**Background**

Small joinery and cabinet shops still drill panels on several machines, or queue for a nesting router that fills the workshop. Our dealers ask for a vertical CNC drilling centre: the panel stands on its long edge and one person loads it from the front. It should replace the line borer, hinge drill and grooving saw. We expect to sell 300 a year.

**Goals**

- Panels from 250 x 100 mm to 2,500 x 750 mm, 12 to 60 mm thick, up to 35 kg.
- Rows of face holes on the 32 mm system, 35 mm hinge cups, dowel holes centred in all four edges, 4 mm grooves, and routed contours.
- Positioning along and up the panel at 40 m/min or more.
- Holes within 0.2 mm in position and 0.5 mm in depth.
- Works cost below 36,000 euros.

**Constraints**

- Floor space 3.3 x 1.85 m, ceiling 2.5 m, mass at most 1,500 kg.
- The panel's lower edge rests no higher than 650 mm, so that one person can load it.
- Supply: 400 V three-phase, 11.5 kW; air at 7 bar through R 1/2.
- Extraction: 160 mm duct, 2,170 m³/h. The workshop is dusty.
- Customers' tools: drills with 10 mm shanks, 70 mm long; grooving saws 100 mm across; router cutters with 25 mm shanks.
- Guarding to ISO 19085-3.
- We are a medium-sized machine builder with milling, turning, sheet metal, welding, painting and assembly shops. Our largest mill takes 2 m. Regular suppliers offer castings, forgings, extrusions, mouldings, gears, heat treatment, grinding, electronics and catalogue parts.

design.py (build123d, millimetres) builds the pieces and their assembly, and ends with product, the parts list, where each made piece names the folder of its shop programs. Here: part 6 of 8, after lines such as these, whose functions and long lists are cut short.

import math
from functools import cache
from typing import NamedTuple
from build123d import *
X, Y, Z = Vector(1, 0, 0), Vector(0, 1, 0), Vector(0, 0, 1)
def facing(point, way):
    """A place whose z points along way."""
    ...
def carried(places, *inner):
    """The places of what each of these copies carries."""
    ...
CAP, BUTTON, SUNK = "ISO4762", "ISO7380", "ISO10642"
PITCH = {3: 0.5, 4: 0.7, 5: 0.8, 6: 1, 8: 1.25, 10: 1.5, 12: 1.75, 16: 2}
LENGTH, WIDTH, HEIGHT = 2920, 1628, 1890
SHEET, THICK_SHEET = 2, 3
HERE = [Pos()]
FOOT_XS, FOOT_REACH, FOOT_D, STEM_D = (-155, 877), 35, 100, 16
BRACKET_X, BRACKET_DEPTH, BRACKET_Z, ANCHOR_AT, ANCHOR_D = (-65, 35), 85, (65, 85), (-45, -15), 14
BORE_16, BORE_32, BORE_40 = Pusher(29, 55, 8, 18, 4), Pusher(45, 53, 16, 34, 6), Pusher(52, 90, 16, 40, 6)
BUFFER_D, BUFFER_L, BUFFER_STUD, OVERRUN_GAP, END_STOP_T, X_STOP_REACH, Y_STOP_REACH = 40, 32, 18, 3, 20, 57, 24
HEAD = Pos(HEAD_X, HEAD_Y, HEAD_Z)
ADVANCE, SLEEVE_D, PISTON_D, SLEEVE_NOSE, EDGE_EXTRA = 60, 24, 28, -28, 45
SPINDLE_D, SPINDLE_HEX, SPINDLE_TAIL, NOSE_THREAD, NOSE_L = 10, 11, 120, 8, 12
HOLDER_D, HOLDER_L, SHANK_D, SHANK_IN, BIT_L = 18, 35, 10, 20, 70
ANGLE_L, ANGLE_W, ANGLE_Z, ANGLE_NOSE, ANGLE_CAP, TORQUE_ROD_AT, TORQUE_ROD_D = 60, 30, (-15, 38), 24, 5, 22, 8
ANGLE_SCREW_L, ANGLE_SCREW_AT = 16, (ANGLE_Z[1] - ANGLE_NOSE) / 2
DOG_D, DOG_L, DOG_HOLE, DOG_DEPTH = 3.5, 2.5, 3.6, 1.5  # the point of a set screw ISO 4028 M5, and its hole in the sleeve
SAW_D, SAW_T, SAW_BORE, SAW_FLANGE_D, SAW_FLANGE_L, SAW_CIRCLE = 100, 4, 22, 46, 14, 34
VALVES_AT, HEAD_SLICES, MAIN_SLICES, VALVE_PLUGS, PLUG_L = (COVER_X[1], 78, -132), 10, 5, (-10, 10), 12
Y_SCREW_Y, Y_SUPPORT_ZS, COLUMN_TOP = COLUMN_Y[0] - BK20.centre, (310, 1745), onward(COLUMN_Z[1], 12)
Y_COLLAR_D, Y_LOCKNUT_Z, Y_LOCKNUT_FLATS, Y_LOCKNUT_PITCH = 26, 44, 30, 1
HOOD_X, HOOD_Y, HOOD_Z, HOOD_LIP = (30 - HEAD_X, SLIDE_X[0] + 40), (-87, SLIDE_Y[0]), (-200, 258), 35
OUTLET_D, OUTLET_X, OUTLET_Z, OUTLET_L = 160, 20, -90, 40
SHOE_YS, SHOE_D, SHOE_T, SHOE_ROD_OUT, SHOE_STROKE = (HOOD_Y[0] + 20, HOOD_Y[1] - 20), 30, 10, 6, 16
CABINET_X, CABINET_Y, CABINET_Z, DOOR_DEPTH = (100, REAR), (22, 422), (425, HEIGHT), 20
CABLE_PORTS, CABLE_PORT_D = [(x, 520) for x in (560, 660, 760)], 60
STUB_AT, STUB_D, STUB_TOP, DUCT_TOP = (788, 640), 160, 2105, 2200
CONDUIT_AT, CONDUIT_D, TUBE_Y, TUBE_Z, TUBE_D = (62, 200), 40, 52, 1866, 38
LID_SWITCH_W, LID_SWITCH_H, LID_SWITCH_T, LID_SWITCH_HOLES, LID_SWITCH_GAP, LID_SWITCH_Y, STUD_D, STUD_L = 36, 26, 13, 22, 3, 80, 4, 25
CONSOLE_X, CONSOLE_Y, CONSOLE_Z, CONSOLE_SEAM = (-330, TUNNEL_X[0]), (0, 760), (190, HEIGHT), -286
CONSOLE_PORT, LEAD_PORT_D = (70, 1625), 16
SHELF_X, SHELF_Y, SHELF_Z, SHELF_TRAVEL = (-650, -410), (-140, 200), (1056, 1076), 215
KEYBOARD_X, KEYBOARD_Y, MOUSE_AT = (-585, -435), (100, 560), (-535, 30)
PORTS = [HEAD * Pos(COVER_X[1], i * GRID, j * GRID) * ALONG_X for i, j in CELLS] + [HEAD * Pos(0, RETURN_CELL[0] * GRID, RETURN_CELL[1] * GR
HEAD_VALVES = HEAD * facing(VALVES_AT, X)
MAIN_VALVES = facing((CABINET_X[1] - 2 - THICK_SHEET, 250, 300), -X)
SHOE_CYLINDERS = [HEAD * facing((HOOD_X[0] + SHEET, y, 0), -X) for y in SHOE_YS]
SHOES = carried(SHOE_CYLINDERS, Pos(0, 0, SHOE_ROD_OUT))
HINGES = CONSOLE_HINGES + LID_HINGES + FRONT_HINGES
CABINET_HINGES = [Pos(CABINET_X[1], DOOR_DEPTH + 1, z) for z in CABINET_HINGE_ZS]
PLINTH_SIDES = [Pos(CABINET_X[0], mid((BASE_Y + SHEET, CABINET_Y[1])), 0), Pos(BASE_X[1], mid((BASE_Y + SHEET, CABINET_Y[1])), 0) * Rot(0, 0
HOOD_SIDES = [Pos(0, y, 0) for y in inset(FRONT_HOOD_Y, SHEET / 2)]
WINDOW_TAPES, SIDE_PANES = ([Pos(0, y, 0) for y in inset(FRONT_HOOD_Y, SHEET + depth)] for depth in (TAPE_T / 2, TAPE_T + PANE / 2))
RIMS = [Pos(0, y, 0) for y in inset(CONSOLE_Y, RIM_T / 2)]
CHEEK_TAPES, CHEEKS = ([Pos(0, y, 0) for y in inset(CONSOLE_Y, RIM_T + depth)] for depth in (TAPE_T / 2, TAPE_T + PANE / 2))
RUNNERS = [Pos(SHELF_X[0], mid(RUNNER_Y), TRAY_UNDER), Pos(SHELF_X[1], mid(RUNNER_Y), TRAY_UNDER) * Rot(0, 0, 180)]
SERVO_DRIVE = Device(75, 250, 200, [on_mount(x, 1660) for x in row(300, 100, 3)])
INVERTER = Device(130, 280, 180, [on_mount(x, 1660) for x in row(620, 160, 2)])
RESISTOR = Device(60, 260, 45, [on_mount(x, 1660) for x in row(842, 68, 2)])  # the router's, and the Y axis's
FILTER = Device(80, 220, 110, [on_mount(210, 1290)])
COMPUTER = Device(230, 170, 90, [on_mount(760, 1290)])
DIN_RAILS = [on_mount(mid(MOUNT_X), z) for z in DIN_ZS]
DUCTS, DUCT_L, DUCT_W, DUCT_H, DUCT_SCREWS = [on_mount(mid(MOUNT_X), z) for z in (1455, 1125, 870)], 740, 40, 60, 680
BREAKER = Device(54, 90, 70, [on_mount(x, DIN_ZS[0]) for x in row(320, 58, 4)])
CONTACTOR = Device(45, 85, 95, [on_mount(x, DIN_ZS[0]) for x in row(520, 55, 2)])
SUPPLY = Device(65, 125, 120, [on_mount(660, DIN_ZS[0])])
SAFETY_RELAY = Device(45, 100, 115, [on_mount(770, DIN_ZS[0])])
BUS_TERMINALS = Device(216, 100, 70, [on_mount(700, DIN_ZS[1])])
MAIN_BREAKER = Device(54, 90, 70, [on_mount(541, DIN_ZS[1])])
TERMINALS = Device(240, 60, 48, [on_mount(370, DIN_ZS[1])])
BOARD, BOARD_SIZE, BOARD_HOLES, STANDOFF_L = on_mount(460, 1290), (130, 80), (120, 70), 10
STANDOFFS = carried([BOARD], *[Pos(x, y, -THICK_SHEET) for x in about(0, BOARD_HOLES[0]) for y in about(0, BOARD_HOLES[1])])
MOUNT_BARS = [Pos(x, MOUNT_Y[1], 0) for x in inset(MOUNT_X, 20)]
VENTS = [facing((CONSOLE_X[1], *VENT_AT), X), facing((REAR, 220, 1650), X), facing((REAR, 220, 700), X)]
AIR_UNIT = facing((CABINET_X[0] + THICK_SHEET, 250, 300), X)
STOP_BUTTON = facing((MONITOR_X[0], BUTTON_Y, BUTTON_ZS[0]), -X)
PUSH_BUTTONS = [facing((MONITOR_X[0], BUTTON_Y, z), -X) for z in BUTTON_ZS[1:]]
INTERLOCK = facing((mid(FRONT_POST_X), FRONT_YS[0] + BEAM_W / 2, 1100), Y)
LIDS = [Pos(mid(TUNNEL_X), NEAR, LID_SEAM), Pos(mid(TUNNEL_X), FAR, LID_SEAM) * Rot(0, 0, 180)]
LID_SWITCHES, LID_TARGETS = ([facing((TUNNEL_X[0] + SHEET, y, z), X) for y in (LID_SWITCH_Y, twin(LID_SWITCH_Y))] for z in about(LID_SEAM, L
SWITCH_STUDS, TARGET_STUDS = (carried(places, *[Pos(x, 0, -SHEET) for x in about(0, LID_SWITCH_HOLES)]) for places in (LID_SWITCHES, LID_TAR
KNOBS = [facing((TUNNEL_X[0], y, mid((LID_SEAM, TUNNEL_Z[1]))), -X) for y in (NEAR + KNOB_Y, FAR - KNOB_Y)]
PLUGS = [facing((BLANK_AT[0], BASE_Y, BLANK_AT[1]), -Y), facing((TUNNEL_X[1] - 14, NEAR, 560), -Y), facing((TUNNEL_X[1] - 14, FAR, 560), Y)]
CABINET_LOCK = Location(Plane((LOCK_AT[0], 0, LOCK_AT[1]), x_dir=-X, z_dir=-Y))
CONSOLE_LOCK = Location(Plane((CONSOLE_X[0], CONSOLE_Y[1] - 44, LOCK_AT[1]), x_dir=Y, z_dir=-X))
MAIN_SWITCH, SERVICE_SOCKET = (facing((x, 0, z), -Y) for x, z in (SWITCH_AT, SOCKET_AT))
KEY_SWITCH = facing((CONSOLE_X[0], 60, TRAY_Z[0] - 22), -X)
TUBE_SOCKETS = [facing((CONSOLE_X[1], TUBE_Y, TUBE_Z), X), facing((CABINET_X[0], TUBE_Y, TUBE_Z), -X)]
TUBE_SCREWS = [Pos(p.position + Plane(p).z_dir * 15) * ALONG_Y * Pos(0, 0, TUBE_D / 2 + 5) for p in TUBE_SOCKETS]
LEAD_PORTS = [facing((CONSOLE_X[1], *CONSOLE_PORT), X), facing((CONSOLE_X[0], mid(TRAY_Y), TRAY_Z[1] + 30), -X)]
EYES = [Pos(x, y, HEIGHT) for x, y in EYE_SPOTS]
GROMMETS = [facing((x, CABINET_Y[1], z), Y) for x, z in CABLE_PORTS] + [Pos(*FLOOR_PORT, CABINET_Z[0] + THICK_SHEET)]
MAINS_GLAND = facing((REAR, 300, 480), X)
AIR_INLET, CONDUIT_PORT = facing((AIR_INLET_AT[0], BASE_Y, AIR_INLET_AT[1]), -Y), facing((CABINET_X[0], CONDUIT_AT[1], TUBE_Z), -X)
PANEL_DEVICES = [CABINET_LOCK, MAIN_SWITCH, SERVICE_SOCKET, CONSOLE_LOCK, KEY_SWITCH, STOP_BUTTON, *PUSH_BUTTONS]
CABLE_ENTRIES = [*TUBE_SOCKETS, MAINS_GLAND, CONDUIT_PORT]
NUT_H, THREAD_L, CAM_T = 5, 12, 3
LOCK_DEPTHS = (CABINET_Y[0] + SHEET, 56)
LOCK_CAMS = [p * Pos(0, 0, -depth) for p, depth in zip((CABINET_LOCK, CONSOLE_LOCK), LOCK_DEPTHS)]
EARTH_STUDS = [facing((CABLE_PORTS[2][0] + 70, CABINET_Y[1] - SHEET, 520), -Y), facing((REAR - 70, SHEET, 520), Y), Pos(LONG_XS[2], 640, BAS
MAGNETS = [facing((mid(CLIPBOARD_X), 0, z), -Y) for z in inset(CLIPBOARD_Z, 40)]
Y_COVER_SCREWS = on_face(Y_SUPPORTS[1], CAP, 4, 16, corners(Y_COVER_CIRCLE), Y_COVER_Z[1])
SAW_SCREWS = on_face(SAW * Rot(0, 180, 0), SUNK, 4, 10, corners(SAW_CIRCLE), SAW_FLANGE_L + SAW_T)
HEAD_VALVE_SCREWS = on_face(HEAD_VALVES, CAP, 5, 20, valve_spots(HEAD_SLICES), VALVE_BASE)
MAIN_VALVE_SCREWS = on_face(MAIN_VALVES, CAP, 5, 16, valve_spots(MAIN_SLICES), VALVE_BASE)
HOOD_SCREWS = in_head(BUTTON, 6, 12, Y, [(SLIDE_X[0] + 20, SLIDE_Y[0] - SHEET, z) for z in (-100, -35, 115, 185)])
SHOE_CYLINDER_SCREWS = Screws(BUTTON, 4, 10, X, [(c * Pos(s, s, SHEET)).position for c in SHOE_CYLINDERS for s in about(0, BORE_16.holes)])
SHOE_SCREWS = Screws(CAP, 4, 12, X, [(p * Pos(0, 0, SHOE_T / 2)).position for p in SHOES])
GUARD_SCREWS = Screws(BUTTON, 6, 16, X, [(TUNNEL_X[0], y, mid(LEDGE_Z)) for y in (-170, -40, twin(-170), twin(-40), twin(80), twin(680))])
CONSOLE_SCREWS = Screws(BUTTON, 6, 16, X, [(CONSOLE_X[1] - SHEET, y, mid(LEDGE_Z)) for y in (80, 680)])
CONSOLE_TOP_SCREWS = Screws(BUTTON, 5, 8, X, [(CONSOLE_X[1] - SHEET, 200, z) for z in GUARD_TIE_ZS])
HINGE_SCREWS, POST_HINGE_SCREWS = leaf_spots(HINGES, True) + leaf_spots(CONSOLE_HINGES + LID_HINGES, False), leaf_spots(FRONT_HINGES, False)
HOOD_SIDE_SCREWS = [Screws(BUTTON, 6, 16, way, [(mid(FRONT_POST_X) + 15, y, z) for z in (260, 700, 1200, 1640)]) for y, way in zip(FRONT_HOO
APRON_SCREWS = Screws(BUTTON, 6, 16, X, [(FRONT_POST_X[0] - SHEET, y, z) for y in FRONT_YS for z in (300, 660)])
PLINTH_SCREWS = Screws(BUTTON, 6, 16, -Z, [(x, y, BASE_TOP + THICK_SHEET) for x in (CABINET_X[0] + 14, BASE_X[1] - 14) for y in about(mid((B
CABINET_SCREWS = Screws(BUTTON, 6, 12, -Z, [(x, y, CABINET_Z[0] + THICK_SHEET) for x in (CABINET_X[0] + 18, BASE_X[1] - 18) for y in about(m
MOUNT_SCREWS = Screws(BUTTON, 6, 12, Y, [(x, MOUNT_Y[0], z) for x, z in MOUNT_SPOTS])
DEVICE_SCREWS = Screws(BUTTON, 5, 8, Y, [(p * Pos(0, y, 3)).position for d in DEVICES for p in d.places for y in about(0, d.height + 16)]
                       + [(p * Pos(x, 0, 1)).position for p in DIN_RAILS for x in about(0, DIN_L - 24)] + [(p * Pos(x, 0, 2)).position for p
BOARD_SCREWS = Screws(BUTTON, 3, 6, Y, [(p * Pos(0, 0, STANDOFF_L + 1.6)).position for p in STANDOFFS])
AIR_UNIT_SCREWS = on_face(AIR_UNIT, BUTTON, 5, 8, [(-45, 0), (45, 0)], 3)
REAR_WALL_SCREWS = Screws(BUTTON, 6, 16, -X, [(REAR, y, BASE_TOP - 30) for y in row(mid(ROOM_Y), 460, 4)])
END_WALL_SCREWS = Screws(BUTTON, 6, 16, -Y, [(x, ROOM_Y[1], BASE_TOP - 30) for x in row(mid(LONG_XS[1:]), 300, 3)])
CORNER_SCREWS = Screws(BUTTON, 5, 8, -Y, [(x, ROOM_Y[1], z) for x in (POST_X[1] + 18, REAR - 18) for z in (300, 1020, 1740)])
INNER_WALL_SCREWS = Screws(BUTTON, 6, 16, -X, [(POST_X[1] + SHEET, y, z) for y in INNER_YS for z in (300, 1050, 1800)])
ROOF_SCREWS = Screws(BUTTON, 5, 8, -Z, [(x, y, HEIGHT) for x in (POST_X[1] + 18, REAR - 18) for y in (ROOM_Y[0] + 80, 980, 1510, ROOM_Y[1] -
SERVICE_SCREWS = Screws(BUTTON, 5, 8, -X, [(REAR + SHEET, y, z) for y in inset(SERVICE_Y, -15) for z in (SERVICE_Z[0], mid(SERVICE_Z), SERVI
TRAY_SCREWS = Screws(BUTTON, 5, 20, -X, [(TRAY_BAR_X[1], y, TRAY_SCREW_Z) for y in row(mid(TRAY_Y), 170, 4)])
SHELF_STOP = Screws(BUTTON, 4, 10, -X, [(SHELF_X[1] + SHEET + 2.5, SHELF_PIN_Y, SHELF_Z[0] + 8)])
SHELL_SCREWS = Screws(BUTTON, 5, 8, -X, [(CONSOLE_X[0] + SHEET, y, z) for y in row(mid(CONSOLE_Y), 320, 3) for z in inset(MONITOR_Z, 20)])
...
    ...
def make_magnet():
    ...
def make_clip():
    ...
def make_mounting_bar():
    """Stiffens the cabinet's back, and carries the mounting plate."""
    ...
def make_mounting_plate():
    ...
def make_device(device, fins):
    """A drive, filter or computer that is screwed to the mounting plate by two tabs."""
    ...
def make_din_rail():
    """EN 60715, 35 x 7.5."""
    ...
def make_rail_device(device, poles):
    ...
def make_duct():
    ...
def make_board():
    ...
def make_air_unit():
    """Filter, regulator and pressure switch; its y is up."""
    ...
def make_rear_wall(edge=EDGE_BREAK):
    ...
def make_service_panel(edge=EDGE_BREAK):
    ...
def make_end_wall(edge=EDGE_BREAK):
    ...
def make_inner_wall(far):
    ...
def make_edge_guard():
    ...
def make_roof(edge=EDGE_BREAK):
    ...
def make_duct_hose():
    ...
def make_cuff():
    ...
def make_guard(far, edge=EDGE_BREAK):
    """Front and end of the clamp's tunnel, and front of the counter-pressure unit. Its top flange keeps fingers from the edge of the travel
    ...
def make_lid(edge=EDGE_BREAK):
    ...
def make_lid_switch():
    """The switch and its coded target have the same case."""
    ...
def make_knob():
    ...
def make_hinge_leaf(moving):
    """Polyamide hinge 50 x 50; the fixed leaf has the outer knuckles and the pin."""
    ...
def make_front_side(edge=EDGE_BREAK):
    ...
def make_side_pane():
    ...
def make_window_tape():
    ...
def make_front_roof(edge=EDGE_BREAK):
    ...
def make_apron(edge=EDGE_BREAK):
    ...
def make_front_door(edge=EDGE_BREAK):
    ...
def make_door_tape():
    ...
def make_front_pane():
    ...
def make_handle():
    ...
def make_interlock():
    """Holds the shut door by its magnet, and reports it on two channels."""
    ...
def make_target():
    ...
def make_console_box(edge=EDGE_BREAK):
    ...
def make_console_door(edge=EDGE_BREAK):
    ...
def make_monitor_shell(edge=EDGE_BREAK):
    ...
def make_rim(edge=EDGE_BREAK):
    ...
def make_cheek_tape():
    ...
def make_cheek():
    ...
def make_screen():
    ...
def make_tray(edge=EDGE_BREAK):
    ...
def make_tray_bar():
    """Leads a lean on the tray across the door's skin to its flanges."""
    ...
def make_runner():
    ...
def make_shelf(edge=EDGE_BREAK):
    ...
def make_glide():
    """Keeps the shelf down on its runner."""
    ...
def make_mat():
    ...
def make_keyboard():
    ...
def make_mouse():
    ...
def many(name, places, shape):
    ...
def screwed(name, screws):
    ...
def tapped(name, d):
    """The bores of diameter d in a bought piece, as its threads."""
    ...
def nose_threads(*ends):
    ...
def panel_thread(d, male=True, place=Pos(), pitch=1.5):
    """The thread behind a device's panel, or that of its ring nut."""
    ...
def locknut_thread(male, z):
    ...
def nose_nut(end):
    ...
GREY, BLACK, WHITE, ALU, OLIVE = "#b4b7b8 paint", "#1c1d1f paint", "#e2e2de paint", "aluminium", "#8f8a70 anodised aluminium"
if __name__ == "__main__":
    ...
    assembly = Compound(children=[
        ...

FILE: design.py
        *screwed("Saw screw", SAW_SCREWS),  # Saw screw
        *many("Air fitting", PORTS, make_fitting()),  # Air fitting
        *many("Head valve terminal", [HEAD_VALVES], make_valves(HEAD_SLICES)),  # Head valve terminal
        *many("Main valve terminal", [MAIN_VALVES], make_valves(MAIN_SLICES)),  # Main valve terminal
        *screwed("Head valve screw", HEAD_VALVE_SCREWS),  # Head valve screw
        *screwed("Main valve screw", MAIN_VALVE_SCREWS),  # Main valve screw
        *many("Hood outlet side", [HEAD], make_hood_side(0)),  # Hood outlet side
        *many("Hood fixing side", [HEAD], make_hood_side(1)),  # Hood fixing side
        *many("Hood roof", [HEAD * Pos(0, 0, z) for z in (HOOD_Z[0], HOOD_INSIDE[1])], make_hood_roof()),  # Hood roof
        *many("Hood outlet", [HEAD * facing((OUTLET_X, HOOD_Y[0], OUTLET_Z), -Y)], make_ring(OUTLET_D - 2 * SHEET, OUTLET_D, OUTLET_L)),  # Hood outlet
        *screwed("Hood screw", HOOD_SCREWS),  # Hood screw
        *many("Shoe cylinder", SHOE_CYLINDERS, make_cylinder(BORE_16, True)),  # Shoe cylinder
        *many("Shoe rod", SHOE_CYLINDERS, make_rod(BORE_16.rod, (6 - BORE_16.length, SHOE_ROD_OUT), 4)),  # Shoe rod
        *screwed("Shoe cylinder screw", SHOE_CYLINDER_SCREWS),  # Shoe cylinder screw
        *many("Pressure shoe", SHOES, make_shoe()),  # Pressure shoe
        *screwed("Shoe screw, thread lock", SHOE_SCREWS),  # Shoe screw, thread lock
        *many("Plinth side", PLINTH_SIDES, make_plinth_side()),  # Plinth side
        *many("Plinth panel", HERE, make_plinth_panel()),  # Plinth panel
        *screwed("Plinth screw", PLINTH_SCREWS),  # Plinth screw
        *many("Air inlet", [AIR_INLET], make_air_inlet()),  # Air inlet
        *many("Air inlet nut", [AIR_INLET], make_ring_nut(21)),  # Air inlet nut
        *many("Air unit", [AIR_UNIT], make_air_unit()),  # Air unit
        *screwed("Air unit screw", AIR_UNIT_SCREWS),  # Air unit screw
        *many("Blanking plug", PLUGS, make_plug()),  # Blanking plug
        *many("Cabinet shell", HERE, make_cabinet_shell()),  # Cabinet shell
        *many("Cabinet floor", HERE, make_cabinet_end(False)),  # Cabinet floor
        *many("Cabinet top", HERE, make_cabinet_end(True)),  # Cabinet top
        *many("Cabinet sill", [Pos(0, 0, z) for z in (CABINET_Z[0] + THICK_SHEET, CABINET_Z[1] - THICK_SHEET - SILL_H)], make_sill()),  # Cabinet sill
        *many("Mounting bar", MOUNT_BARS, make_mounting_bar()),  # Mounting bar
        *screwed("Cabinet screw", CABINET_SCREWS),  # Cabinet screw
        *many("Cabinet door", HERE, make_cabinet_door()),  # Cabinet door
        *many("Door gasket", HERE, make_gasket()),  # Door gasket
        *many("Hinge pin half", CABINET_HINGES, make_pin_hinge(False)),  # Hinge pin half
        *many("Hinge socket half", CABINET_HINGES, make_pin_hinge(True)),  # Hinge socket half
        *many("Cabinet lock", [CABINET_LOCK], make_lock_housing(LOCK_DEPTHS[0])),  # Cabinet lock
        *many("Cabinet lock spindle", [CABINET_LOCK], make_lock_spindle(LOCK_DEPTHS[0])),  # Cabinet lock spindle
        *many("Lock cam", LOCK_CAMS, make_lock_cam()),  # Lock cam
        *many("Cam screw", carried(LOCK_CAMS, Pos(0, 0, -CAM_T) * Rot(180, 0, 0)), make_screw(BUTTON, 4, 8)),  # Cam screw
        *many("Ring nut", PANEL_DEVICES, make_ring_nut(22)),  # Ring nut
        *many("Entry nut", CABLE_ENTRIES, make_ring_nut(32)),  # Entry nut
        *many("Earth stud", EARTH_STUDS, make_earth_stud()),  # Earth stud
        *many("Earth nut", carried(EARTH_STUDS, Pos(0, 0, 2)), make_nut(6, 10, 5.2)),  # Earth nut
        *many("Main switch", [MAIN_SWITCH], make_switch_body()),  # Main switch
        *many("Main switch handle", [MAIN_SWITCH], make_switch_handle()),  # Main switch handle
        *many("Contact block", [MAIN_SWITCH], make_contact_block()),  # Contact block
        *many("Service socket", [SERVICE_SOCKET], make_panel_device(30, 8, 35)),  # Service socket
        *many("Clipboard", HERE, make_clipboard()),  # Clipboard
        *many("Clipboard clip", HERE, make_clip()),  # Clipboard clip
        *many("Clipboard magnet", MAGNETS, make_magnet()),  # Clipboard magnet
        *many("Eye bolt", EYES, make_eye_bolt()),  # Eye bolt
        *many("Eye bolt nut", carried(EYES, Pos(0, 0, -THICK_SHEET - 10.8)), make_nut(12, 18, 10.8)),  # Eye bolt nut
        *many("Filter fan", VENTS, make_vent()),  # Filter fan
        *many("Fan screw", [p for screws in VENT_SCREWS for p in screws.places], make_screw(BUTTON, 4, 12)),  # Fan screw
        *many("Grommet", GROMMETS, make_gland(CABLE_PORT_D - 8, CABLE_PORT_D, CABLE_PORT_D + 10, 4)),  # Grommet
        *many("Mains gland", [MAINS_GLAND], make_gland(18, 32, 40, 26)),  # Mains gland
        *many("Mounting plate", HERE, make_mounting_plate()),  # Mounting plate
        *screwed("Mounting plate screw", MOUNT_SCREWS),  # Mounting plate screw
        *many("Servo drive", SERVO_DRIVE.places, make_device(SERVO_DRIVE, 7)),  # Servo drive
        *many("Inverter", INVERTER.places, make_device(INVERTER, 13)),  # Inverter
        *many("Braking resistor", RESISTOR.places, make_device(RESISTOR, 5)),  # Braking resistor
        *many("Mains filter", FILTER.places, make_device(FILTER, 1)),  # Mains filter
        *many("Control computer", COMPUTER.places, make_device(COMPUTER, 22)),  # Control computer
        *many("DIN rail", DIN_RAILS, make_din_rail()),  # DIN rail
        *many("Wiring duct", DUCTS, make_duct()),  # Wiring duct
        *screwed("Device screw", DEVICE_SCREWS),  # Device screw
        *many("Circuit breaker", BREAKER.places, make_rail_device(BREAKER, 3)),  # Circuit breaker
        *many("Main breaker", MAIN_BREAKER.places, make_rail_device(MAIN_BREAKER, 3)),  # Main breaker
        *many("Contactor", CONTACTOR.places, make_rail_device(CONTACTOR, 4)),  # Contactor
        *many("Power supply", SUPPLY.places, make_rail_device(SUPPLY, 5)),  # Power supply
        *many("Safety relay", SAFETY_RELAY.places, make_rail_device(SAFETY_RELAY, 4)),  # Safety relay
        *many("Bus terminals", BUS_TERMINALS.places, make_rail_device(BUS_TERMINALS, 18)),  # Bus terminals
        *many("Terminal row", TERMINALS.places, make_rail_device(TERMINALS, 30)),  # Terminal row
        *many("Board standoff", STANDOFFS, make_ring(3, 4.2, STANDOFF_L)),  # Board standoff
        *many("Interface board", [BOARD * Pos(0, 0, STANDOFF_L - THICK_SHEET)], make_board()),  # Interface board
        *screwed("Board screw", BOARD_SCREWS),  # Board screw
        *many("Rear wall", HERE, make_rear_wall()),  # Rear wall
        *screwed("Rear wall screw", REAR_WALL_SCREWS),  # Rear wall screw

        *many("Service panel", HERE, make_service_panel()),  # Service panel
        *screwed("Service screw", SERVICE_SCREWS),  # Service screw
        *many("End wall", HERE, make_end_wall()),  # End wall
        *screwed("End wall screw", END_WALL_SCREWS),  # End wall screw
        *screwed("Corner screw", CORNER_SCREWS),  # Corner screw
        *many("Outfeed inner wall", HERE, make_inner_wall(False)),  # Outfeed inner wall
        *many("Infeed inner wall", HERE, make_inner_wall(True)),  # Infeed inner wall
        *screwed("Inner wall screw", INNER_WALL_SCREWS),  # Inner wall screw
        *many("Edge guard", HERE, make_edge_guard()),  # Edge guard
        *many("Roof", HERE, make_roof()),  # Roof
        *many("Extraction stub", [Pos(*STUB_AT, HEIGHT - OUTLET_L)], make_ring(STUB_D - 2 * SHEET, STUB_D, STUB_TOP - 10 - HEIGHT + OUTLET_L)),  # Extraction stub
        *screwed("Roof screw", ROOF_SCREWS),  # Roof screw
        *many("Extraction hose", [Pos(*STUB_AT, 0)], make_duct_hose()),  # Extraction hose
        *many("Hose clip", [Pos(*STUB_AT, 0)], make_cuff()),  # Hose clip
        *many("Outfeed guard", HERE, make_guard(False)),  # Outfeed guard
        *many("Infeed guard", HERE, make_guard(True)),  # Infeed guard
        *screwed("Guard screw", GUARD_SCREWS),  # Guard screw
        *many("Tunnel lid", LIDS, make_lid()),  # Tunnel lid
        *many("Lid knob", KNOBS, make_knob()),  # Lid knob
        *many("Lid switch", LID_SWITCHES, make_lid_switch()),  # Lid switch
        *many("Lid target", LID_TARGETS, make_lid_switch()),  # Lid target
        *many("Clinch stud", SWITCH_STUDS + TARGET_STUDS, make_stud()),  # Clinch stud
        *many("Stud nut", carried(SWITCH_STUDS + TARGET_STUDS, Pos(0, 0, SHEET + LID_SWITCH_T)), make_stud_nut()),  # Stud nut
        *many("Fixed hinge leaf", HINGES, make_hinge_leaf(False)),  # Fixed hinge leaf
        *many("Moving hinge leaf", HINGES, make_hinge_leaf(True)),  # Moving hinge leaf
        *many("Hinge screw", HINGE_SCREWS, make_screw(SUNK, 5, 12)),  # Hinge screw
        *many("Post hinge screw", POST_HINGE_SCREWS, make_screw(SUNK, 5, 20)),  # Post hinge screw
        *many("Clinch nut M4", all_of(CLINCHED[4]), make_clinch_nut(4)),  # Clinch nut M4
        *many("Clinch nut M5", all_of(CLINCHED[5]), make_clinch_nut(5)),  # Clinch nut M5
        *many("Clinch nut M6", all_of(CLINCHED[6]), make_clinch_nut(6)),  # Clinch nut M6
        *many("Rivet nut M5", all_of(RIVETED[5]), make_rivet_nut(5)),  # Rivet nut M5
        *many("Rivet nut M6", all_of(RIVETED[6]), make_rivet_nut(6)),  # Rivet nut M6
        *many("Front hood side", HOOD_SIDES, make_front_side()),  # Front hood side
        *many("Front hood roof", HERE, make_front_roof()),  # Front hood roof
        *many("Side window", SIDE_PANES, make_side_pane()),  # Side window
        *many("Window tape", WINDOW_TAPES, make_window_tape()),  # Window tape
        *many("Front hood screw", HOOD_SIDE_SCREWS[0].places + HOOD_SIDE_SCREWS[1].places, make_screw(BUTTON, 6, 16)),  # Front hood screw
        *many("Apron", HERE, make_apron()),  # Apron
        *screwed("Apron screw", APRON_SCREWS),  # Apron screw
        *many("Front door", HERE, make_front_door()),  # Front door
        *many("Door window", HERE, make_front_pane()),  # Door window
        *many("Door tape", HERE, make_door_tape()),  # Door tape
        *many("Door handle", HERE, make_handle()),  # Door handle
        *screwed("Handle screw", HANDLE_SCREWS),  # Handle screw
        *many("Door interlock", [INTERLOCK], make_interlock()),  # Door interlock
        *screwed("Interlock screw", INTERLOCK_SCREWS),  # Interlock screw
        *many("Lock target", HERE, make_target()),  # Lock target
        *screwed("Target screw", TARGET_SCREWS),  # Target screw
        *many("Console box", HERE, make_console_box()),  # Console box
        *many("Lead grommet", LEAD_PORTS, make_gland(10, LEAD_PORT_D, LEAD_PORT_D + 6, 2)),  # Lead grommet
        *screwed("Console screw", CONSOLE_SCREWS),  # Console screw
        *screwed("Console top screw", CONSOLE_TOP_SCREWS),  # Console top screw
        *screwed("Tie screw", TIE_SCREWS),  # Tie screw
        *many("Console door", HERE, make_console_door()),  # Console door
        *many("Tray bar", HERE, make_tray_bar()),  # Tray bar
        *many("Console lock", [CONSOLE_LOCK], make_lock_housing(LOCK_DEPTHS[1])),  # Console lock
        *many("Console lock spindle", [CONSOLE_LOCK], make_lock_spindle(LOCK_DEPTHS[1])),  # Console lock spindle
        *many("Key switch", [KEY_SWITCH], make_key_switch()),  # Key switch
        *many("Cable tube", [facing((CONSOLE_X[1] + 8, TUBE_Y, TUBE_Z), X)], make_ring(TUBE_D - 2 * SHEET, TUBE_D, CABINET_X[0] - CONSOLE_X[1] - 16)),  # Cable tube
        *many("Tube socket", TUBE_SOCKETS, make_tube_socket()),  # Tube socket
        *many("Tube set screw", TUBE_SCREWS, make_set_screw(4, 5)),  # Tube set screw
        *many("Conduit", [Pos(*CONDUIT_AT, TUBE_Z)], make_conduit()),  # Conduit
        *many("Monitor shell", HERE, make_monitor_shell()),  # Monitor shell
        *many("Monitor rim", RIMS, make_rim()),  # Monitor rim
        *many("Monitor cheek", CHEEKS, make_cheek()),  # Monitor cheek
        *many("Cheek tape", CHEEK_TAPES, make_cheek_tape()),  # Cheek tape
        *many("Touch screen", HERE, make_screen()),  # Touch screen
        *screwed("Screen screw", SCREEN_SCREWS),  # Screen screw
        *screwed("Shell screw, thread lock", SHELL_SCREWS),  # Shell screw, thread lock
        *many("Emergency stop button", [STOP_BUTTON], make_panel_device(34, 5, 45, 40)),  # Emergency stop button
        *many("Push button", PUSH_BUTTONS, make_panel_device(30, 7, 40)),  # Push button
        *many("Keyboard tray", HERE, make_tray()),  # Keyboard tray
        *many("Shelf runner", RUNNERS, make_runner()),  # Shelf runner
        *many("Shelf glide", RUNNERS, make_glide()),  # Shelf glide
        *screwed("Tray screw, thread lock", TRAY_SCREWS),  # Tray screw, thread lock
        *many("Mouse shelf", HERE, make_shelf()),  # Mouse shelf
        *screwed("Shelf stop screw", SHELF_STOP),  # Shelf stop screw
        *many("Mouse mat", HERE, make_mat()),  # Mouse mat
        *many("Keyboard", HERE, make_keyboard()),  # Keyboard
        *many("Mouse", [Pos(*MOUSE_AT, SHELF_Z[1] + 2)], make_mouse()),  # Mouse
    ])

    pieces = {
        "End beam": {"folder": "end_beam", "material": "mild steel S235", "finish": GREY},
        "Base cap": {"folder": "base_cap", "material": "mild steel S235", "finish": GREY},
        "Long beam": {"folder": "long_beam", "material": "mild steel S235", "finish": GREY},
        "Cross beam": {"folder": "cross_beam", "material": "mild steel S235", "finish": GREY},
        "Short beam": {"folder": "short_beam", "material": "mild steel S235", "finish": GREY},
        "Pedestal": {"folder": "pedestal", "material": "mild steel S235", "finish": GREY},
        "Tie": {"folder": "tie", "material": "mild steel S235", "finish": GREY},
        "Foot bracket": {"folder": "foot_bracket", "material": "mild steel S235", "finish": GREY},
        "Levelling foot": {"bought": "levelling foot M16, pad 100 mm, 25 kN", "grams": 620, "finish": "#55524e paint", "threads": [{"male": True, "d": STEM_D, "pitch": 2, "from": [0, 0, 32], "to": [0, 0, BRACKET_Z[1] + 6]}]},
        "Foot nut": {"bought": "ISO4032 M16"},
        "X beam": {"folder": "x_beam", "material": "mild steel S235", "finish": GREY},
        "X beam neck": {"folder": "x_beam_neck", "material": "mild steel S235", "finish": GREY},
        "X end stop": {"folder": "x_end_stop", "material": "mild steel S235", "finish": GREY},
        "X beam cap": {"folder": "x_beam_cap", "material": "mild steel S235", "finish": GREY},
        "Ledge": {"folder": "ledge", "material": "mild steel S235", "finish": GREY},
        "Front rail seat": {"folder": "front_rail_seat", "material": "mild steel S235", "finish": GREY},
        "Rear rail seat": {"folder": "rear_rail_seat", "material": "mild steel S235", "finish": GREY},
        "Outer post": {"folder": "outer_post", "material": "mild steel S235", "finish": GREY},
        "Post cap": {"folder": "post_cap", "material": "mild steel S235", "finish": GREY},
        "Inner post": {"folder": "inner_post", "material": "mild steel S235", "finish": GREY},
        "Lock post": {"folder": "lock_post", "material": "mild steel S235", "finish": GREY},
        "Hinge post": {"folder": "hinge_post", "material": "mild steel S235", "finish": GREY},
        "Wall pad": {"folder": "wall_pad", "material": "mild steel S235", "finish": GREY},
        "Bridge": {"folder": "bridge", "material": "mild steel S235", "finish": GREY},
        "Guard tie": {"folder": "guard_tie", "material": "mild steel S235", "finish": GREY},
        "Column foot": {"folder": "column_foot", "material": "mild steel S235", "finish": GREY},
        "Column": {"folder": "column", "material": "mild steel S235", "finish": GREY},
        "Column top": {"folder": "column_top", "material": "mild steel S235", "finish": GREY},
        "Y rail seat": {"folder": "y_rail_seat", "material": "mild steel S235", "finish": GREY},
        "Y end stop": {"folder": "y_end_stop", "material": "mild steel S235", "finish": GREY},
        "X rail": {"bought": "linear guide size 20, rail 2760 with two sealed blocks", "grams": 6100, "finish": "steel"},
        "X block": {"bought": "linear guide size 20, rail 2760 with two sealed blocks", "grams": 300, "finish": "steel", "threads": tapped("X block", 5)},
        "X rail screw": {"bought": "ISO4762 M5x20"},
        "Rack": {"bought": "rack module 2, 20 x 20 x 2760, C45 hardened", "grams": 7700, "finish": "blackened steel"},
        "Rack screw": {"bought": "ISO4762 M5x25"},
        "Rail end block": {"bought": "polyurethane block 28 x 40 x 50", "grams": 60, "finish": "#e8935c plastic", "material": "TPU"},
        "Rail end screw": {"bought": "ISO4762 M5x20"},
        "End buffer": {"bought": "rubber buffer 40 x 32 on a steel base with M8 stud, 57 J", "grams": 60, "finish": "black rubber", "threads": [{"male": True, "d": 8, "pitch": PITCH[8], "from": [0, 0, 0], "to": [0, 0, -BUFFER_STUD]}]},
        "Carriage plate": {"folder": "carriage_plate", "material": "aluminium 6061-T6", "finish": ALU},
        "X block screw": {"bought": "ISO4762 M5x20"},
        "Gearbox": {"bought": "planetary gearbox 10:1, size 80, 38 N m", "grams": 1700, "finish": "blackened steel", "threads": tapped("Gearbox", 5)},
        "Gearbox input": {"bought": "planetary gearbox 10:1, size 80, 38 N m", "grams": 330, "finish": "steel", "threads": tapped("Gearbox input", 4)},
        "Gearbox output": {"bought": "planetary gearbox 10:1, size 80, 38 N m", "grams": 400, "finish": "steel"},
        "Gearbox screw": {"bought": "ISO4762 M5x25"},
        "X pinion": {"folder": "x_pinion", "material": "alloy steel 42CrMo4", "finish": "blackened steel"},
        "X motor": {"bought": "AC servo motor 750 W, 2.4 N m, 3000 rpm, absolute encoder", "grams": 2850, "finish": BLACK},
        "X motor shaft": {"bought": "AC servo motor 750 W, 2.4 N m, 3000 rpm, absolute encoder", "grams": 145, "finish": "steel"},
        "X motor screw": {"bought": "ISO4762 M5x20"},
        "Gearbox hub screw": {"bought": "ISO4762 M4x12"},
        "Clamp foot": {"folder": "clamp_foot", "material": "aluminium 6061-T6", "finish": ALU},
        "Clamp foot screw": {"bought": "ISO4762 M8x25"},
        "Throat": {"folder": "throat", "material": "steel C45", "finish": "blackened steel"},
        "Datum jaw": {"folder": "datum_jaw", "material": "steel C45", "finish": "blackened steel"},
        "Datum screw": {"bought": "ISO4762 M5x16"},
        "Clamp cylinder": {"bought": "guided air cylinder 50 x 50, 7 bar, with check valve and end switch", "grams": 1900, "finish": ALU},
        "Clamp ram": {"bought": "guided air cylinder 50 x 50, 7 bar, with check valve and end switch", "grams": 1100, "finish": "steel", "threads": tapped("Clamp ram", 6)},
        "Clamp screw": {"bought": "ISO4762 M8x80"},
        "Clamp jaw": {"folder": "clamp_jaw", "material": "steel C45", "finish": "blackened steel"},
        "Jaw screw": {"bought": "ISO4762 M6x16"},
        "Jaw facing": {"folder": "jaw_facing", "material": "rubber NBR", "finish": "black rubber"},
        "Chain arm": {"folder": "chain_arm", "material": "mild steel S235", "finish": "zinc steel"},
        "Chain arm screw, thread lock": {"bought": "ISO7380 M5x10", "finish": "zinc steel"},
        "X chain end": {"bought": "end link of a closed cable chain 36 x 28, R 62", "grams": 22, "finish": "black plastic", "material": "PA6-GF30"},
        "X chain screw": {"bought": "ISO7380 M5x16", "finish": "zinc steel"},
        "X chain arm screw": {"bought": "ISO7380 M5x10", "finish": "zinc steel"},
        "Panel": {"bought": "MDF panel 480 x 600 x 19", "grams": 3600, "finish": "beech", "material": "MDF", "prop": True},
        "Back wall": {"folder": "back_wall", "material": "mild steel S235", "finish": BLACK},
        "Wall screw": {"bought": "ISO7380 M6x16", "finish": "zinc steel"},
        "Gap cover": {"folder": "gap_cover", "material": "mild steel S235", "finish": GREY},
        "Gap cover screw": {"bought": "ISO7380 M6x16", "finish": "zinc steel"},
        "Slide strip": {"folder": "slide_strip", "material": "HDPE", "finish": "black plastic"},
        "Low bar": {"folder": "low_bar", "material": "HDPE", "finish": "black plastic"},
        "High bar": {"folder": "high_bar", "material": "HDPE", "finish": "black plastic"},
        "Strip screw, thread lock": {"bought": "ISO4762 M5x16"},
        "Roller channel": {"folder": "roller_channel", "material": "mild steel S235", "finish": "zinc steel"},
        "Channel cap": {"folder": "channel_cap", "material": "mild steel S235", "finish": "zinc steel"},
        "Channel screw": {"bought": "ISO7380 M6x12", "finish": "zinc steel"},
        "Rocker": {"folder": "rocker", "material": "steel DC01", "finish": "zinc steel"},
        "Rocker pin": {"bought": "clevis pin 8 x 65 with head and clip groove", "grams": 28, "finish": "zinc steel"},
        "Pin clip": {"bought": "DIN6799 6"},
        "Roller": {"folder": "roller", "material": "acetal (POM)", "finish": "#2a3140 plastic"},
        "Roller axle": {"bought": "ISO2338 8x55"},
        "Roller spring": {"folder": "roller_spring", "material": "spring steel", "finish": "steel"},
        "Spring seat": {"folder": "spring_seat", "material": "acetal (POM)", "finish": "black plastic"},
        "Stop cylinder": {"bought": "compact air cylinder 32 x 20, 7 bar, with end switch", "grams": 220, "finish": ALU, "threads": tapped("Stop cylinder", 6)},
        "Stop pin": {"bought": "compact air cylinder 32 x 20, 7 bar, with end switch", "grams": 95, "finish": "steel"},
        "Stop screw": {"bought": "ISO7380 M6x16", "finish": "zinc steel"},
        "Panel sensor": {"bought": "diffuse photoelectric sensor 24 V", "grams": 25, "finish": "#e8935c plastic"},
        "Sensor screw": {"bought": "ISO4762 M3x16"},
        "Linear bush": {"bought": "long flanged linear ball bush LMK25L", "grams": 540, "finish": "steel"},
        "Bush screw": {"bought": "ISO4762 M5x20"},
        "Counter cylinder": {"bought": "compact air cylinder 40 x 50, with spring-set rod lock 620 N and end switch", "grams": 760, "finish": ALU, "threads": tapped("Counter cylinder", 6)},
        "Counter rod": {"bought": "compact air cylinder 40 x 50, with spring-set rod lock 620 N and end switch", "grams": 220, "finish": "steel", "threads": tapped("Counter rod", 8)},
        "Counter cylinder screw": {"bought": "ISO4762 M6x25"},
        "Guide rod": {"folder": "guide_rod", "material": "hardened shaft steel", "finish": "steel"},
        "Counter plate": {"folder": "counter_plate", "material": "aluminium 6061-T6", "finish": ALU},
        "Counter facing": {"folder": "counter_facing", "material": "phenolic laminate", "finish": "#3a2c22 plastic"},
        "Facing tape": {"bought": "double-sided acrylic foam tape 19 x 1", "grams": 10, "finish": "grey plastic", "material": "foam"},
        "Rod screw": {"bought": "ISO4762 M8x25"},
        "Counter bar": {"folder": "counter_bar", "material": "aluminium 6061-T6", "finish": ALU},
        "Bar screw": {"bought": "ISO4762 M8x25"},
        "Pressure strip": {"folder": "pressure_strip", "material": "HDPE", "finish": "black plastic"},
        "Pressure strip screw, thread lock": {"bought": "ISO4762 M5x25"},
        "Housing stay": {"bought": "hexagon spacer bolt M6, 13 AF, steel", "grams": 130, "finish": "zinc steel", "threads": [{"male": True, "d": 6, "pitch": 1, "from": [0, 0, 0], "to": [0, 0, -12]}] + tapped("Housing stay", 6)},
        "Outfeed housing": {"folder": "outfeed_housing", "material": "steel DC01", "finish": GREY},
        "Infeed housing": {"folder": "infeed_housing", "material": "steel DC01", "finish": GREY},
        "Housing screw": {"bought": "ISO7380 M6x16", "finish": "zinc steel"},
        "Stay screw": {"bought": "ISO7380 M6x12", "finish": "zinc steel"},
        "Y rail": {"bought": "linear guide size 25, rail 1560 with two sealed blocks", "grams": 5000, "finish": "steel"},
        "Y block": {"bought": "linear guide size 25, rail 1560 with two sealed blocks", "grams": 510, "finish": "steel", "threads": tapped("Y block", 6)},
        "Y rail screw": {"bought": "ISO4762 M6x25"},
        "Y bearing block": {"bought": "ball screw support BK20, with cover, collar and locknut", "grams": 830, "finish": "blackened steel", "threads": tapped("Y bearing block", Y_COVER_SCREWS.d)},
        "Y fixed bearing outer": {"bought": "angular-contact ball bearing 7004 AC 2RS, 20 x 42 x 12, matched pair", "grams": 46, "finish": "steel"},
        "Y fixed bearing inner": {"bought": "angular-contact ball bearing 7004 AC 2RS, 20 x 42 x 12, matched pair", "grams": 22, "finish": "steel"},
        "Y bearing cover": {"bought": "ball screw support BK20, with cover, collar and locknut", "grams": 130, "finish": "blackened steel"},
        "Y cover screw": {"bought": "ISO4762 M4x16"},
        "Y collar": {"bought": "ball screw support BK20, with cover, collar and locknut", "grams": 24, "finish": "steel"},
        "Y locknut": {"bought": "ball screw support BK20, with cover, collar and locknut", "grams": 40, "finish": "blackened steel", "threads": locknut_thread(False, 0)},
        "Y floating housing": {"bought": "floating support BF20, housing for a bearing 6004", "grams": 620, "finish": "blackened steel"},
        "Y floating bearing outer": {"bought": "BEARING 6004"},
        "Y floating bearing inner": {"bought": "BEARING 6004"},
        "Y support ring": {"bought": "support washer DIN 988 S 20 x 28 x 2", "grams": 4.7, "finish": "steel"},
        "Y clip": {"bought": "DIN6799 12"},
        "Y support screw": {"bought": "ISO4762 M8x50"},
        "Y ball screw": {"bought": "ball screw 32 x 32, with flange nut and wipers", "grams": 8600, "finish": "steel", "threads": locknut_thread(True, Y_SUPPORT_ZS[1] + Y_LOCKNUT_Z)},
        "Y ball nut": {"bought": "ball screw 32 x 32, with flange nut and wipers", "grams": 900, "finish": "steel"},
        "Y nut bracket": {"folder": "y_nut_bracket", "material": "aluminium 6061-T6", "finish": ALU},
        "Y nut screw": {"bought": "ISO4762 M8x25"},
        "Y slide": {"folder": "y_slide", "material": "aluminium 6061-T6", "finish": ALU},
        "Y block screw": {"bought": "ISO4762 M6x45"},
        "Y bracket screw": {"bought": "ISO4762 M8x25"},
        "Y motor": {"bought": "AC servo motor 2.5 kW, 8 N m, 3000 rpm, absolute encoder, 24 V brake 15 N m", "grams": 11750, "finish": BLACK},
        "Y motor shaft": {"bought": "AC servo motor 2.5 kW, 8 N m, 3000 rpm, absolute encoder, 24 V brake 15 N m", "grams": 255, "finish": "steel"},
        "Y motor screw": {"bought": "ISO4762 M8x35"},
        "Y motor washer": {"bought": "ISO7089 M8"},
        "Y motor nut": {"bought": "ISO7040 M8"},
        "Screw pulley": {"bought": "toothed pulley HTD 5M, 48 teeth, bore 17 with keyway and M6", "grams": 340, "finish": ALU, "threads": tapped("Screw pulley", 6)},
        "Motor pulley": {"bought": "toothed pulley HTD 5M, 36 teeth, bore 22 with keyway and M6", "grams": 180, "finish": ALU, "threads": tapped("Motor pulley", 6)},
        "Pulley set screw": {"bought": "ISO4026 M6x12"},
        "Y belt": {"bought": "toothed belt HTD 830-5M-25", "grams": 70, "finish": "black rubber", "material": "rubber CR"},
        "Y chain arm": {"folder": "y_chain_arm", "material": "mild steel S235", "finish": "zinc steel"},
        "Y chain arm screw": {"bought": "ISO7380 M6x12", "finish": "zinc steel"},
        "Y chain end": {"bought": "end link of a closed cable chain 70 x 28, R 90", "grams": 36, "finish": "black plastic", "material": "PA6-GF30"},
        "Y chain screw": {"bought": "ISO7380 M5x10", "finish": "zinc steel"},
        "Z rail": {"bought": "linear guide size 20, rail 480 with two sealed blocks", "grams": 1060, "finish": "steel"},
        "Z block": {"bought": "linear guide size 20, rail 480 with two sealed blocks", "grams": 300, "finish": "steel", "threads": tapped("Z block", 5)},
        "Z rail screw": {"bought": "ISO4762 M5x20"},
        "Z bearing block": {"bought": "ball screw support BK15, paired angular-contact bearings 7002 and locknut", "grams": 540, "finish": "blackened steel"},
        "Z bearing": {"bought": "ball screw support BK15, paired angular-contact bearings 7002 and locknut", "grams": 70, "finish": "steel"},
        "Z support screw": {"bought": "ISO4762 M6x45"},
        "Z end stop": {"folder": "z_end_stop", "material": "aluminium 6061-T6", "finish": ALU},
        "Z stop screw": {"bought": "ISO4762 M8x50"},
        "Z buffer": {"bought": "polyurethane buffer ring 24 x 36 x 14", "grams": 9, "finish": "#e8935c plastic", "material": "TPU"},
        "Z ball screw": {"bought": "ball screw 20 x 5, with flange nut and wipers", "grams": 640, "finish": "steel"},
        "Z ball nut": {"bought": "ball screw 20 x 5, with flange nut and wipers", "grams": 330, "finish": "steel"},
        "Z nut bracket": {"folder": "z_nut_bracket", "material": "aluminium 6061-T6", "finish": ALU},
        "Z nut screw": {"bought": "ISO4762 M5x20"},
        "Z coupling": {"bought": "bellows coupling 12 / 19, 10 N m, clamping hubs", "grams": 80, "finish": ALU, "threads": tapped("Z coupling", 4)},
        "Coupling screw": {"bought": "ISO4762 M4x12"},
        "Z motor plate": {"folder": "z_motor_plate", "material": "aluminium 6061-T6", "finish": ALU},
        "Z motor plate screw": {"bought": "ISO4762 M8x25"},
        "Z motor": {"bought": "AC servo motor 750 W, 2.4 N m, 3000 rpm, absolute encoder", "grams": 2850, "finish": BLACK},
        "Z motor shaft": {"bought": "AC servo motor 750 W, 2.4 N m, 3000 rpm, absolute encoder", "grams": 145, "finish": "steel"},
        "Z motor screw": {"bought": "ISO4762 M5x20"},
        "Z plate": {"folder": "z_plate", "material": "aluminium 6061-T6", "finish": ALU},
        "Z block screw": {"bought": "ISO4762 M5x25"},
        "Z bracket screw": {"bought": "ISO4762 M6x30"},
        "Router rail": {"bought": "linear guide size 20, rail 360 with two sealed blocks", "grams": 800, "finish": "steel"},
        "Router block": {"bought": "linear guide size 20, rail 360 with two sealed blocks", "grams": 300, "finish": "steel", "threads": tapped("Router block", 5)},
        "Router rail screw": {"bought": "ISO4762 M5x20"},
        "Router plate": {"folder": "router_plate", "material": "aluminium 6061-T6", "finish": ALU},
        "Router block screw": {"bought": "ISO4762 M5x16"},
        "Router lug": {"folder": "router_lug", "material": "aluminium 6061-T6", "finish": ALU},
        "Lug screw": {"bought": "ISO4762 M5x25"},
        "Lug rod screw": {"bought": "ISO4762 M8x35"},
        "Router cylinder": {"bought": "free-mount air cylinder 32 x 80, 7 bar, with end lock and switch", "grams": 620, "finish": ALU},
        "Router cylinder rod": {"bought": "free-mount air cylinder 32 x 80, 7 bar, with end lock and switch", "grams": 200, "finish": "steel", "threads": tapped("Router cylinder rod", 8)},
        "Router cylinder screw": {"bought": "ISO4762 M5x45"},
        "Router": {"bought": "router motor spindle 5 kW, 2.7 N m, 18000 rpm, with thermistor and 25 mm hydraulic chuck", "grams": 18300, "finish": BLACK},
        "Router shaft": {"bought": "router motor spindle 5 kW, 2.7 N m, 18000 rpm, with thermistor and 25 mm hydraulic chuck", "grams": 1200, "finish": "steel"},
        "Router screw": {"bought": "ISO4762 M8x25"},
        "Router cutter": {"bought": "carbide spiral router cutter 20 mm, shank 25", "grams": 290, "finish": "steel"},
        "Guide plate": {"folder": "guide_plate", "material": "aluminium 6061-T6", "finish": OLIVE},
        "Barrel block": {"folder": "barrel_block", "material": "aluminium 6061-T6", "finish": OLIVE},
        "Gear case": {"folder": "gear_case", "material": "aluminium 6061-T6", "finish": OLIVE},
        "Gear cover": {"folder": "gear_cover", "material": "aluminium 6061-T6", "finish": OLIVE},
        "Block dowel": {"bought": "ISO2338 8x20"},
        "Guide plate screw": {"bought": "ISO4762 M6x25"},
        "Gear cover screw": {"bought": "ISO4762 M6x45"},
        "Block mount screw": {"bought": "ISO4762 M8x30"},
        "Sleeve seal": {"bought": "rod seal and wiper 24 x 30 x 4, NBR", "grams": 1, "finish": "black rubber", "material": "rubber NBR"},
        "Seal retainer": {"folder": "seal_retainer", "material": "aluminium 6061-T6", "finish": ALU},
        "Retainer screw": {"bought": "ISO7380 M4x12", "finish": "zinc steel"},
        "Spindle seal": {"bought": "rotary pressure seal 10 x 17 x 3, FKM with PTFE lip, 10 bar", "grams": 1, "finish": "#5a3b2e rubber", "material": "rubber FKM"},
        "Gear seal": {"bought": "rotary pressure seal 17 x 24 x 3, FKM with PTFE lip, 10 bar", "grams": 2, "finish": "#5a3b2e rubber", "material": "rubber FKM"},
        "Drill sleeve": {"folder": "drill_sleeve", "material": "alloy steel 42CrMo4", "finish": "steel"},
        "Edge sleeve": {"folder": "edge_sleeve", "material": "alloy steel 42CrMo4", "finish": "steel"},
        "Piston ring": {"bought": "ORING 24.3x2"},
        "Drill spindle": {"folder": "drill_spindle", "material": "alloy steel 42CrMo4", "finish": "steel", "threads": nose_threads((SLEEVE_NOSE, -1))},
        "Edge spindle": {"folder": "edge_spindle", "material": "alloy steel 42CrMo4", "finish": "steel", "threads": nose_threads((SLEEVE_NOSE - EDGE_EXTRA, -1))},
        "Spindle bearing outer": {"bought": "BEARING 6800"},
        "Spindle bearing inner": {"bought": "BEARING 6800"},
        "Spindle gear": {"folder": "spindle_gear", "material": "alloy steel 42CrMo4", "finish": "steel"},
        "Idler gear": {"folder": "idler_gear", "material": "alloy steel 42CrMo4", "finish": "steel"},
        "Gear bearing outer": {"bought": "BEARING 6803"},
        "Gear bearing inner": {"bought": "BEARING 6803"},
        "Drill motor": {"bought": "induction motor 2.3 kW, 2.9 N m, 7500 rpm, with thermistor", "grams": 8900, "finish": ALU},
        "Drill motor shaft": {"bought": "induction motor 2.3 kW, 2.9 N m, 7500 rpm, with thermistor", "grams": 72, "finish": "steel"},
        "Drill motor pinion": {"folder": "drill_motor_pinion", "material": "alloy steel 42CrMo4", "finish": "steel"},
        "Drill motor screw": {"bought": "ISO4762 M6x20"},
        "Bit holder": {"folder": "bit_holder", "material": "alloy steel 42CrMo4", "finish": "steel", "threads": [nose_nut(SHANK_IN - HOLDER_L)]},
        "Bit set screw": {"bought": "ISO4026 M5x5"},
        "Cup cutter": {"bought": "hinge-cup cutter 35 x 70, shank 10, right hand", "grams": 85, "finish": "blackened steel"},
        "Right-hand bit": {"bought": "dowel drill 8 x 70, shank 10, right hand", "grams": 24, "finish": "black paint"},
        "Left-hand bit": {"bought": "dowel drill 8 x 70, shank 10, left hand", "grams": 24, "finish": "#d02a22 paint"},
        "Angle housing": {"folder": "angle_housing", "material": "aluminium 6061-T6", "finish": ALU},
        "Angle set screw": {"bought": "set screw with dog point, ISO 4028 M5 x 16", "grams": 2, "finish": "blackened steel", "threads": [{"male": True, "d": 5, "pitch": PITCH[5], "from": [0, 0, 0], "to": [0, 0, DOG_L - ANGLE_SCREW_L]}]},
        "Saw torque rod": {"bought": "precision shaft 8 h6 x 110, hardened and ground", "grams": 43, "finish": "steel", "material": "hardened shaft steel"},
        "Edge torque rod": {"bought": "precision shaft 8 h6 x 160, hardened and ground", "grams": 63, "finish": "steel", "material": "hardened shaft steel"},
        "Angle cap": {"folder": "angle_cap", "material": "aluminium 6061-T6", "finish": ALU},
        "Angle cap screw": {"bought": "ISO10642 M3x12", "finish": "zinc steel"},
        "Cross spindle": {"folder": "cross_spindle", "material": "alloy steel 42CrMo4", "finish": "steel", "threads": nose_threads((-ANGLE_L / 2, -1), (ANGLE_L / 2, 1))},
        "Cross bearing outer": {"bought": "BEARING 6900"},
        "Cross bearing inner": {"bought": "BEARING 6900"},
        "Input mitre gear": {"bought": "mitre gear module 1, 20 teeth, hardened, M8 bore", "grams": 16, "finish": "blackened steel", "material": "case-hardening steel 16MnCr5", "threads": tapped("Input mitre gear", NOSE_THREAD)},
        "Cross mitre gear": {"bought": "mitre gear module 1, 20 teeth, hardened, bore 10", "grams": 14, "finish": "blackened steel", "material": "case-hardening steel 16MnCr5"},
        "Saw spindle nut": {"bought": "ISO7040 M8"},
        "Saw flange": {"folder": "saw_flange", "material": "alloy steel 42CrMo4", "finish": "steel", "threads": [nose_nut(-SAW_FLANGE_L - SAW_T)]},
        "Saw blade": {"bought": "carbide grooving saw blade 100 x 4 x 22, 20 teeth", "grams": 190, "finish": "steel"},
        "Saw screw": {"bought": "ISO10642 M4x10", "finish": "zinc steel"},
        "Air fitting": {"bought": "push-in air fitting M5, 4 mm tube", "grams": 4, "finish": "#2f6fd0 plastic", "threads": [{"male": True, "d": 5, "pitch": 0.8, "from": [0, 0, 0], "to": [0, 0, -4]}]},
        "Head valve terminal": {"bought": "valve terminal, 20 valves 3/2, 24 V, with bus node", "grams": 700, "finish": "#3c4a5c plastic"},
        "Main valve terminal": {"bought": "valve terminal, 5 valves 5/2, two with regulator plates, 24 V, with bus node", "grams": 480, "finish": "#3c4a5c plastic"},
        "Head valve screw": {"bought": "ISO4762 M5x20"},
        "Main valve screw": {"bought": "ISO4762 M5x16"},
        "Hood outlet side": {"folder": "hood_outlet_side", "material": "steel DC01", "finish": WHITE},
        "Hood fixing side": {"folder": "hood_fixing_side", "material": "steel DC01", "finish": WHITE},
        "Hood roof": {"folder": "hood_roof", "material": "steel DC01", "finish": WHITE},
        "Hood outlet": {"folder": "hood_outlet", "material": "mild steel S235", "finish": WHITE},
        "Hood screw": {"bought": "ISO7380 M6x12", "finish": "zinc steel"},
        "Shoe cylinder": {"bought": "compact air cylinder 16 x 20, spring return", "grams": 100, "finish": ALU, "threads": tapped("Shoe cylinder", 4)},
        "Shoe rod": {"bought": "compact air cylinder 16 x 20, spring return", "grams": 22, "finish": "steel", "threads": tapped("Shoe rod", 4)},
        "Shoe cylinder screw": {"bought": "ISO7380 M4x10", "finish": "zinc steel"},
        "Pressure shoe": {"folder": "pressure_shoe", "material": "acetal (POM)", "finish": "black plastic"},
        "Shoe screw, thread lock": {"bought": "ISO4762 M4x12"},
        "Plinth side": {"folder": "plinth_side", "material": "mild steel S235", "finish": GREY},
        "Plinth panel": {"folder": "plinth_panel", "material": "steel DC01", "finish": GREY},
        "Plinth screw": {"bought": "ISO7380 M6x16", "finish": "zinc steel"},
        "Air inlet": {"bought": "bulkhead air inlet R 1/2 with shut-off valve", "grams": 190, "finish": "#33487a plastic", "threads": panel_thread(21, pitch=1.814)},
        "Air inlet nut": {"bought": "ring nut G 1/2", "grams": 9, "finish": "brass", "threads": panel_thread(21, False, pitch=1.814)},
        "Air unit": {"bought": "air filter regulator G 1/2 with pressure switch, 7 bar", "grams": 520, "finish": "#3c4a5c plastic"},
        "Air unit screw": {"bought": "ISO7380 M5x8", "finish": "zinc steel"},
        "Blanking plug": {"bought": "blanking plug for a 12 mm hole", "grams": 1, "finish": "#9b9d9e plastic", "material": "LDPE", "flexible": True},
        "Cabinet shell": {"folder": "cabinet_shell", "material": "steel DC01", "finish": GREY},
        "Cabinet floor": {"folder": "cabinet_floor", "material": "mild steel S235", "finish": GREY},
        "Cabinet top": {"folder": "cabinet_top", "material": "mild steel S235", "finish": GREY},
        "Cabinet sill": {"folder": "cabinet_sill", "material": "steel DC01", "finish": GREY},
        "Mounting bar": {"folder": "mounting_bar", "material": "mild steel S235", "finish": GREY},
        "Cabinet screw": {"bought": "ISO7380 M6x12", "finish": "zinc steel"},
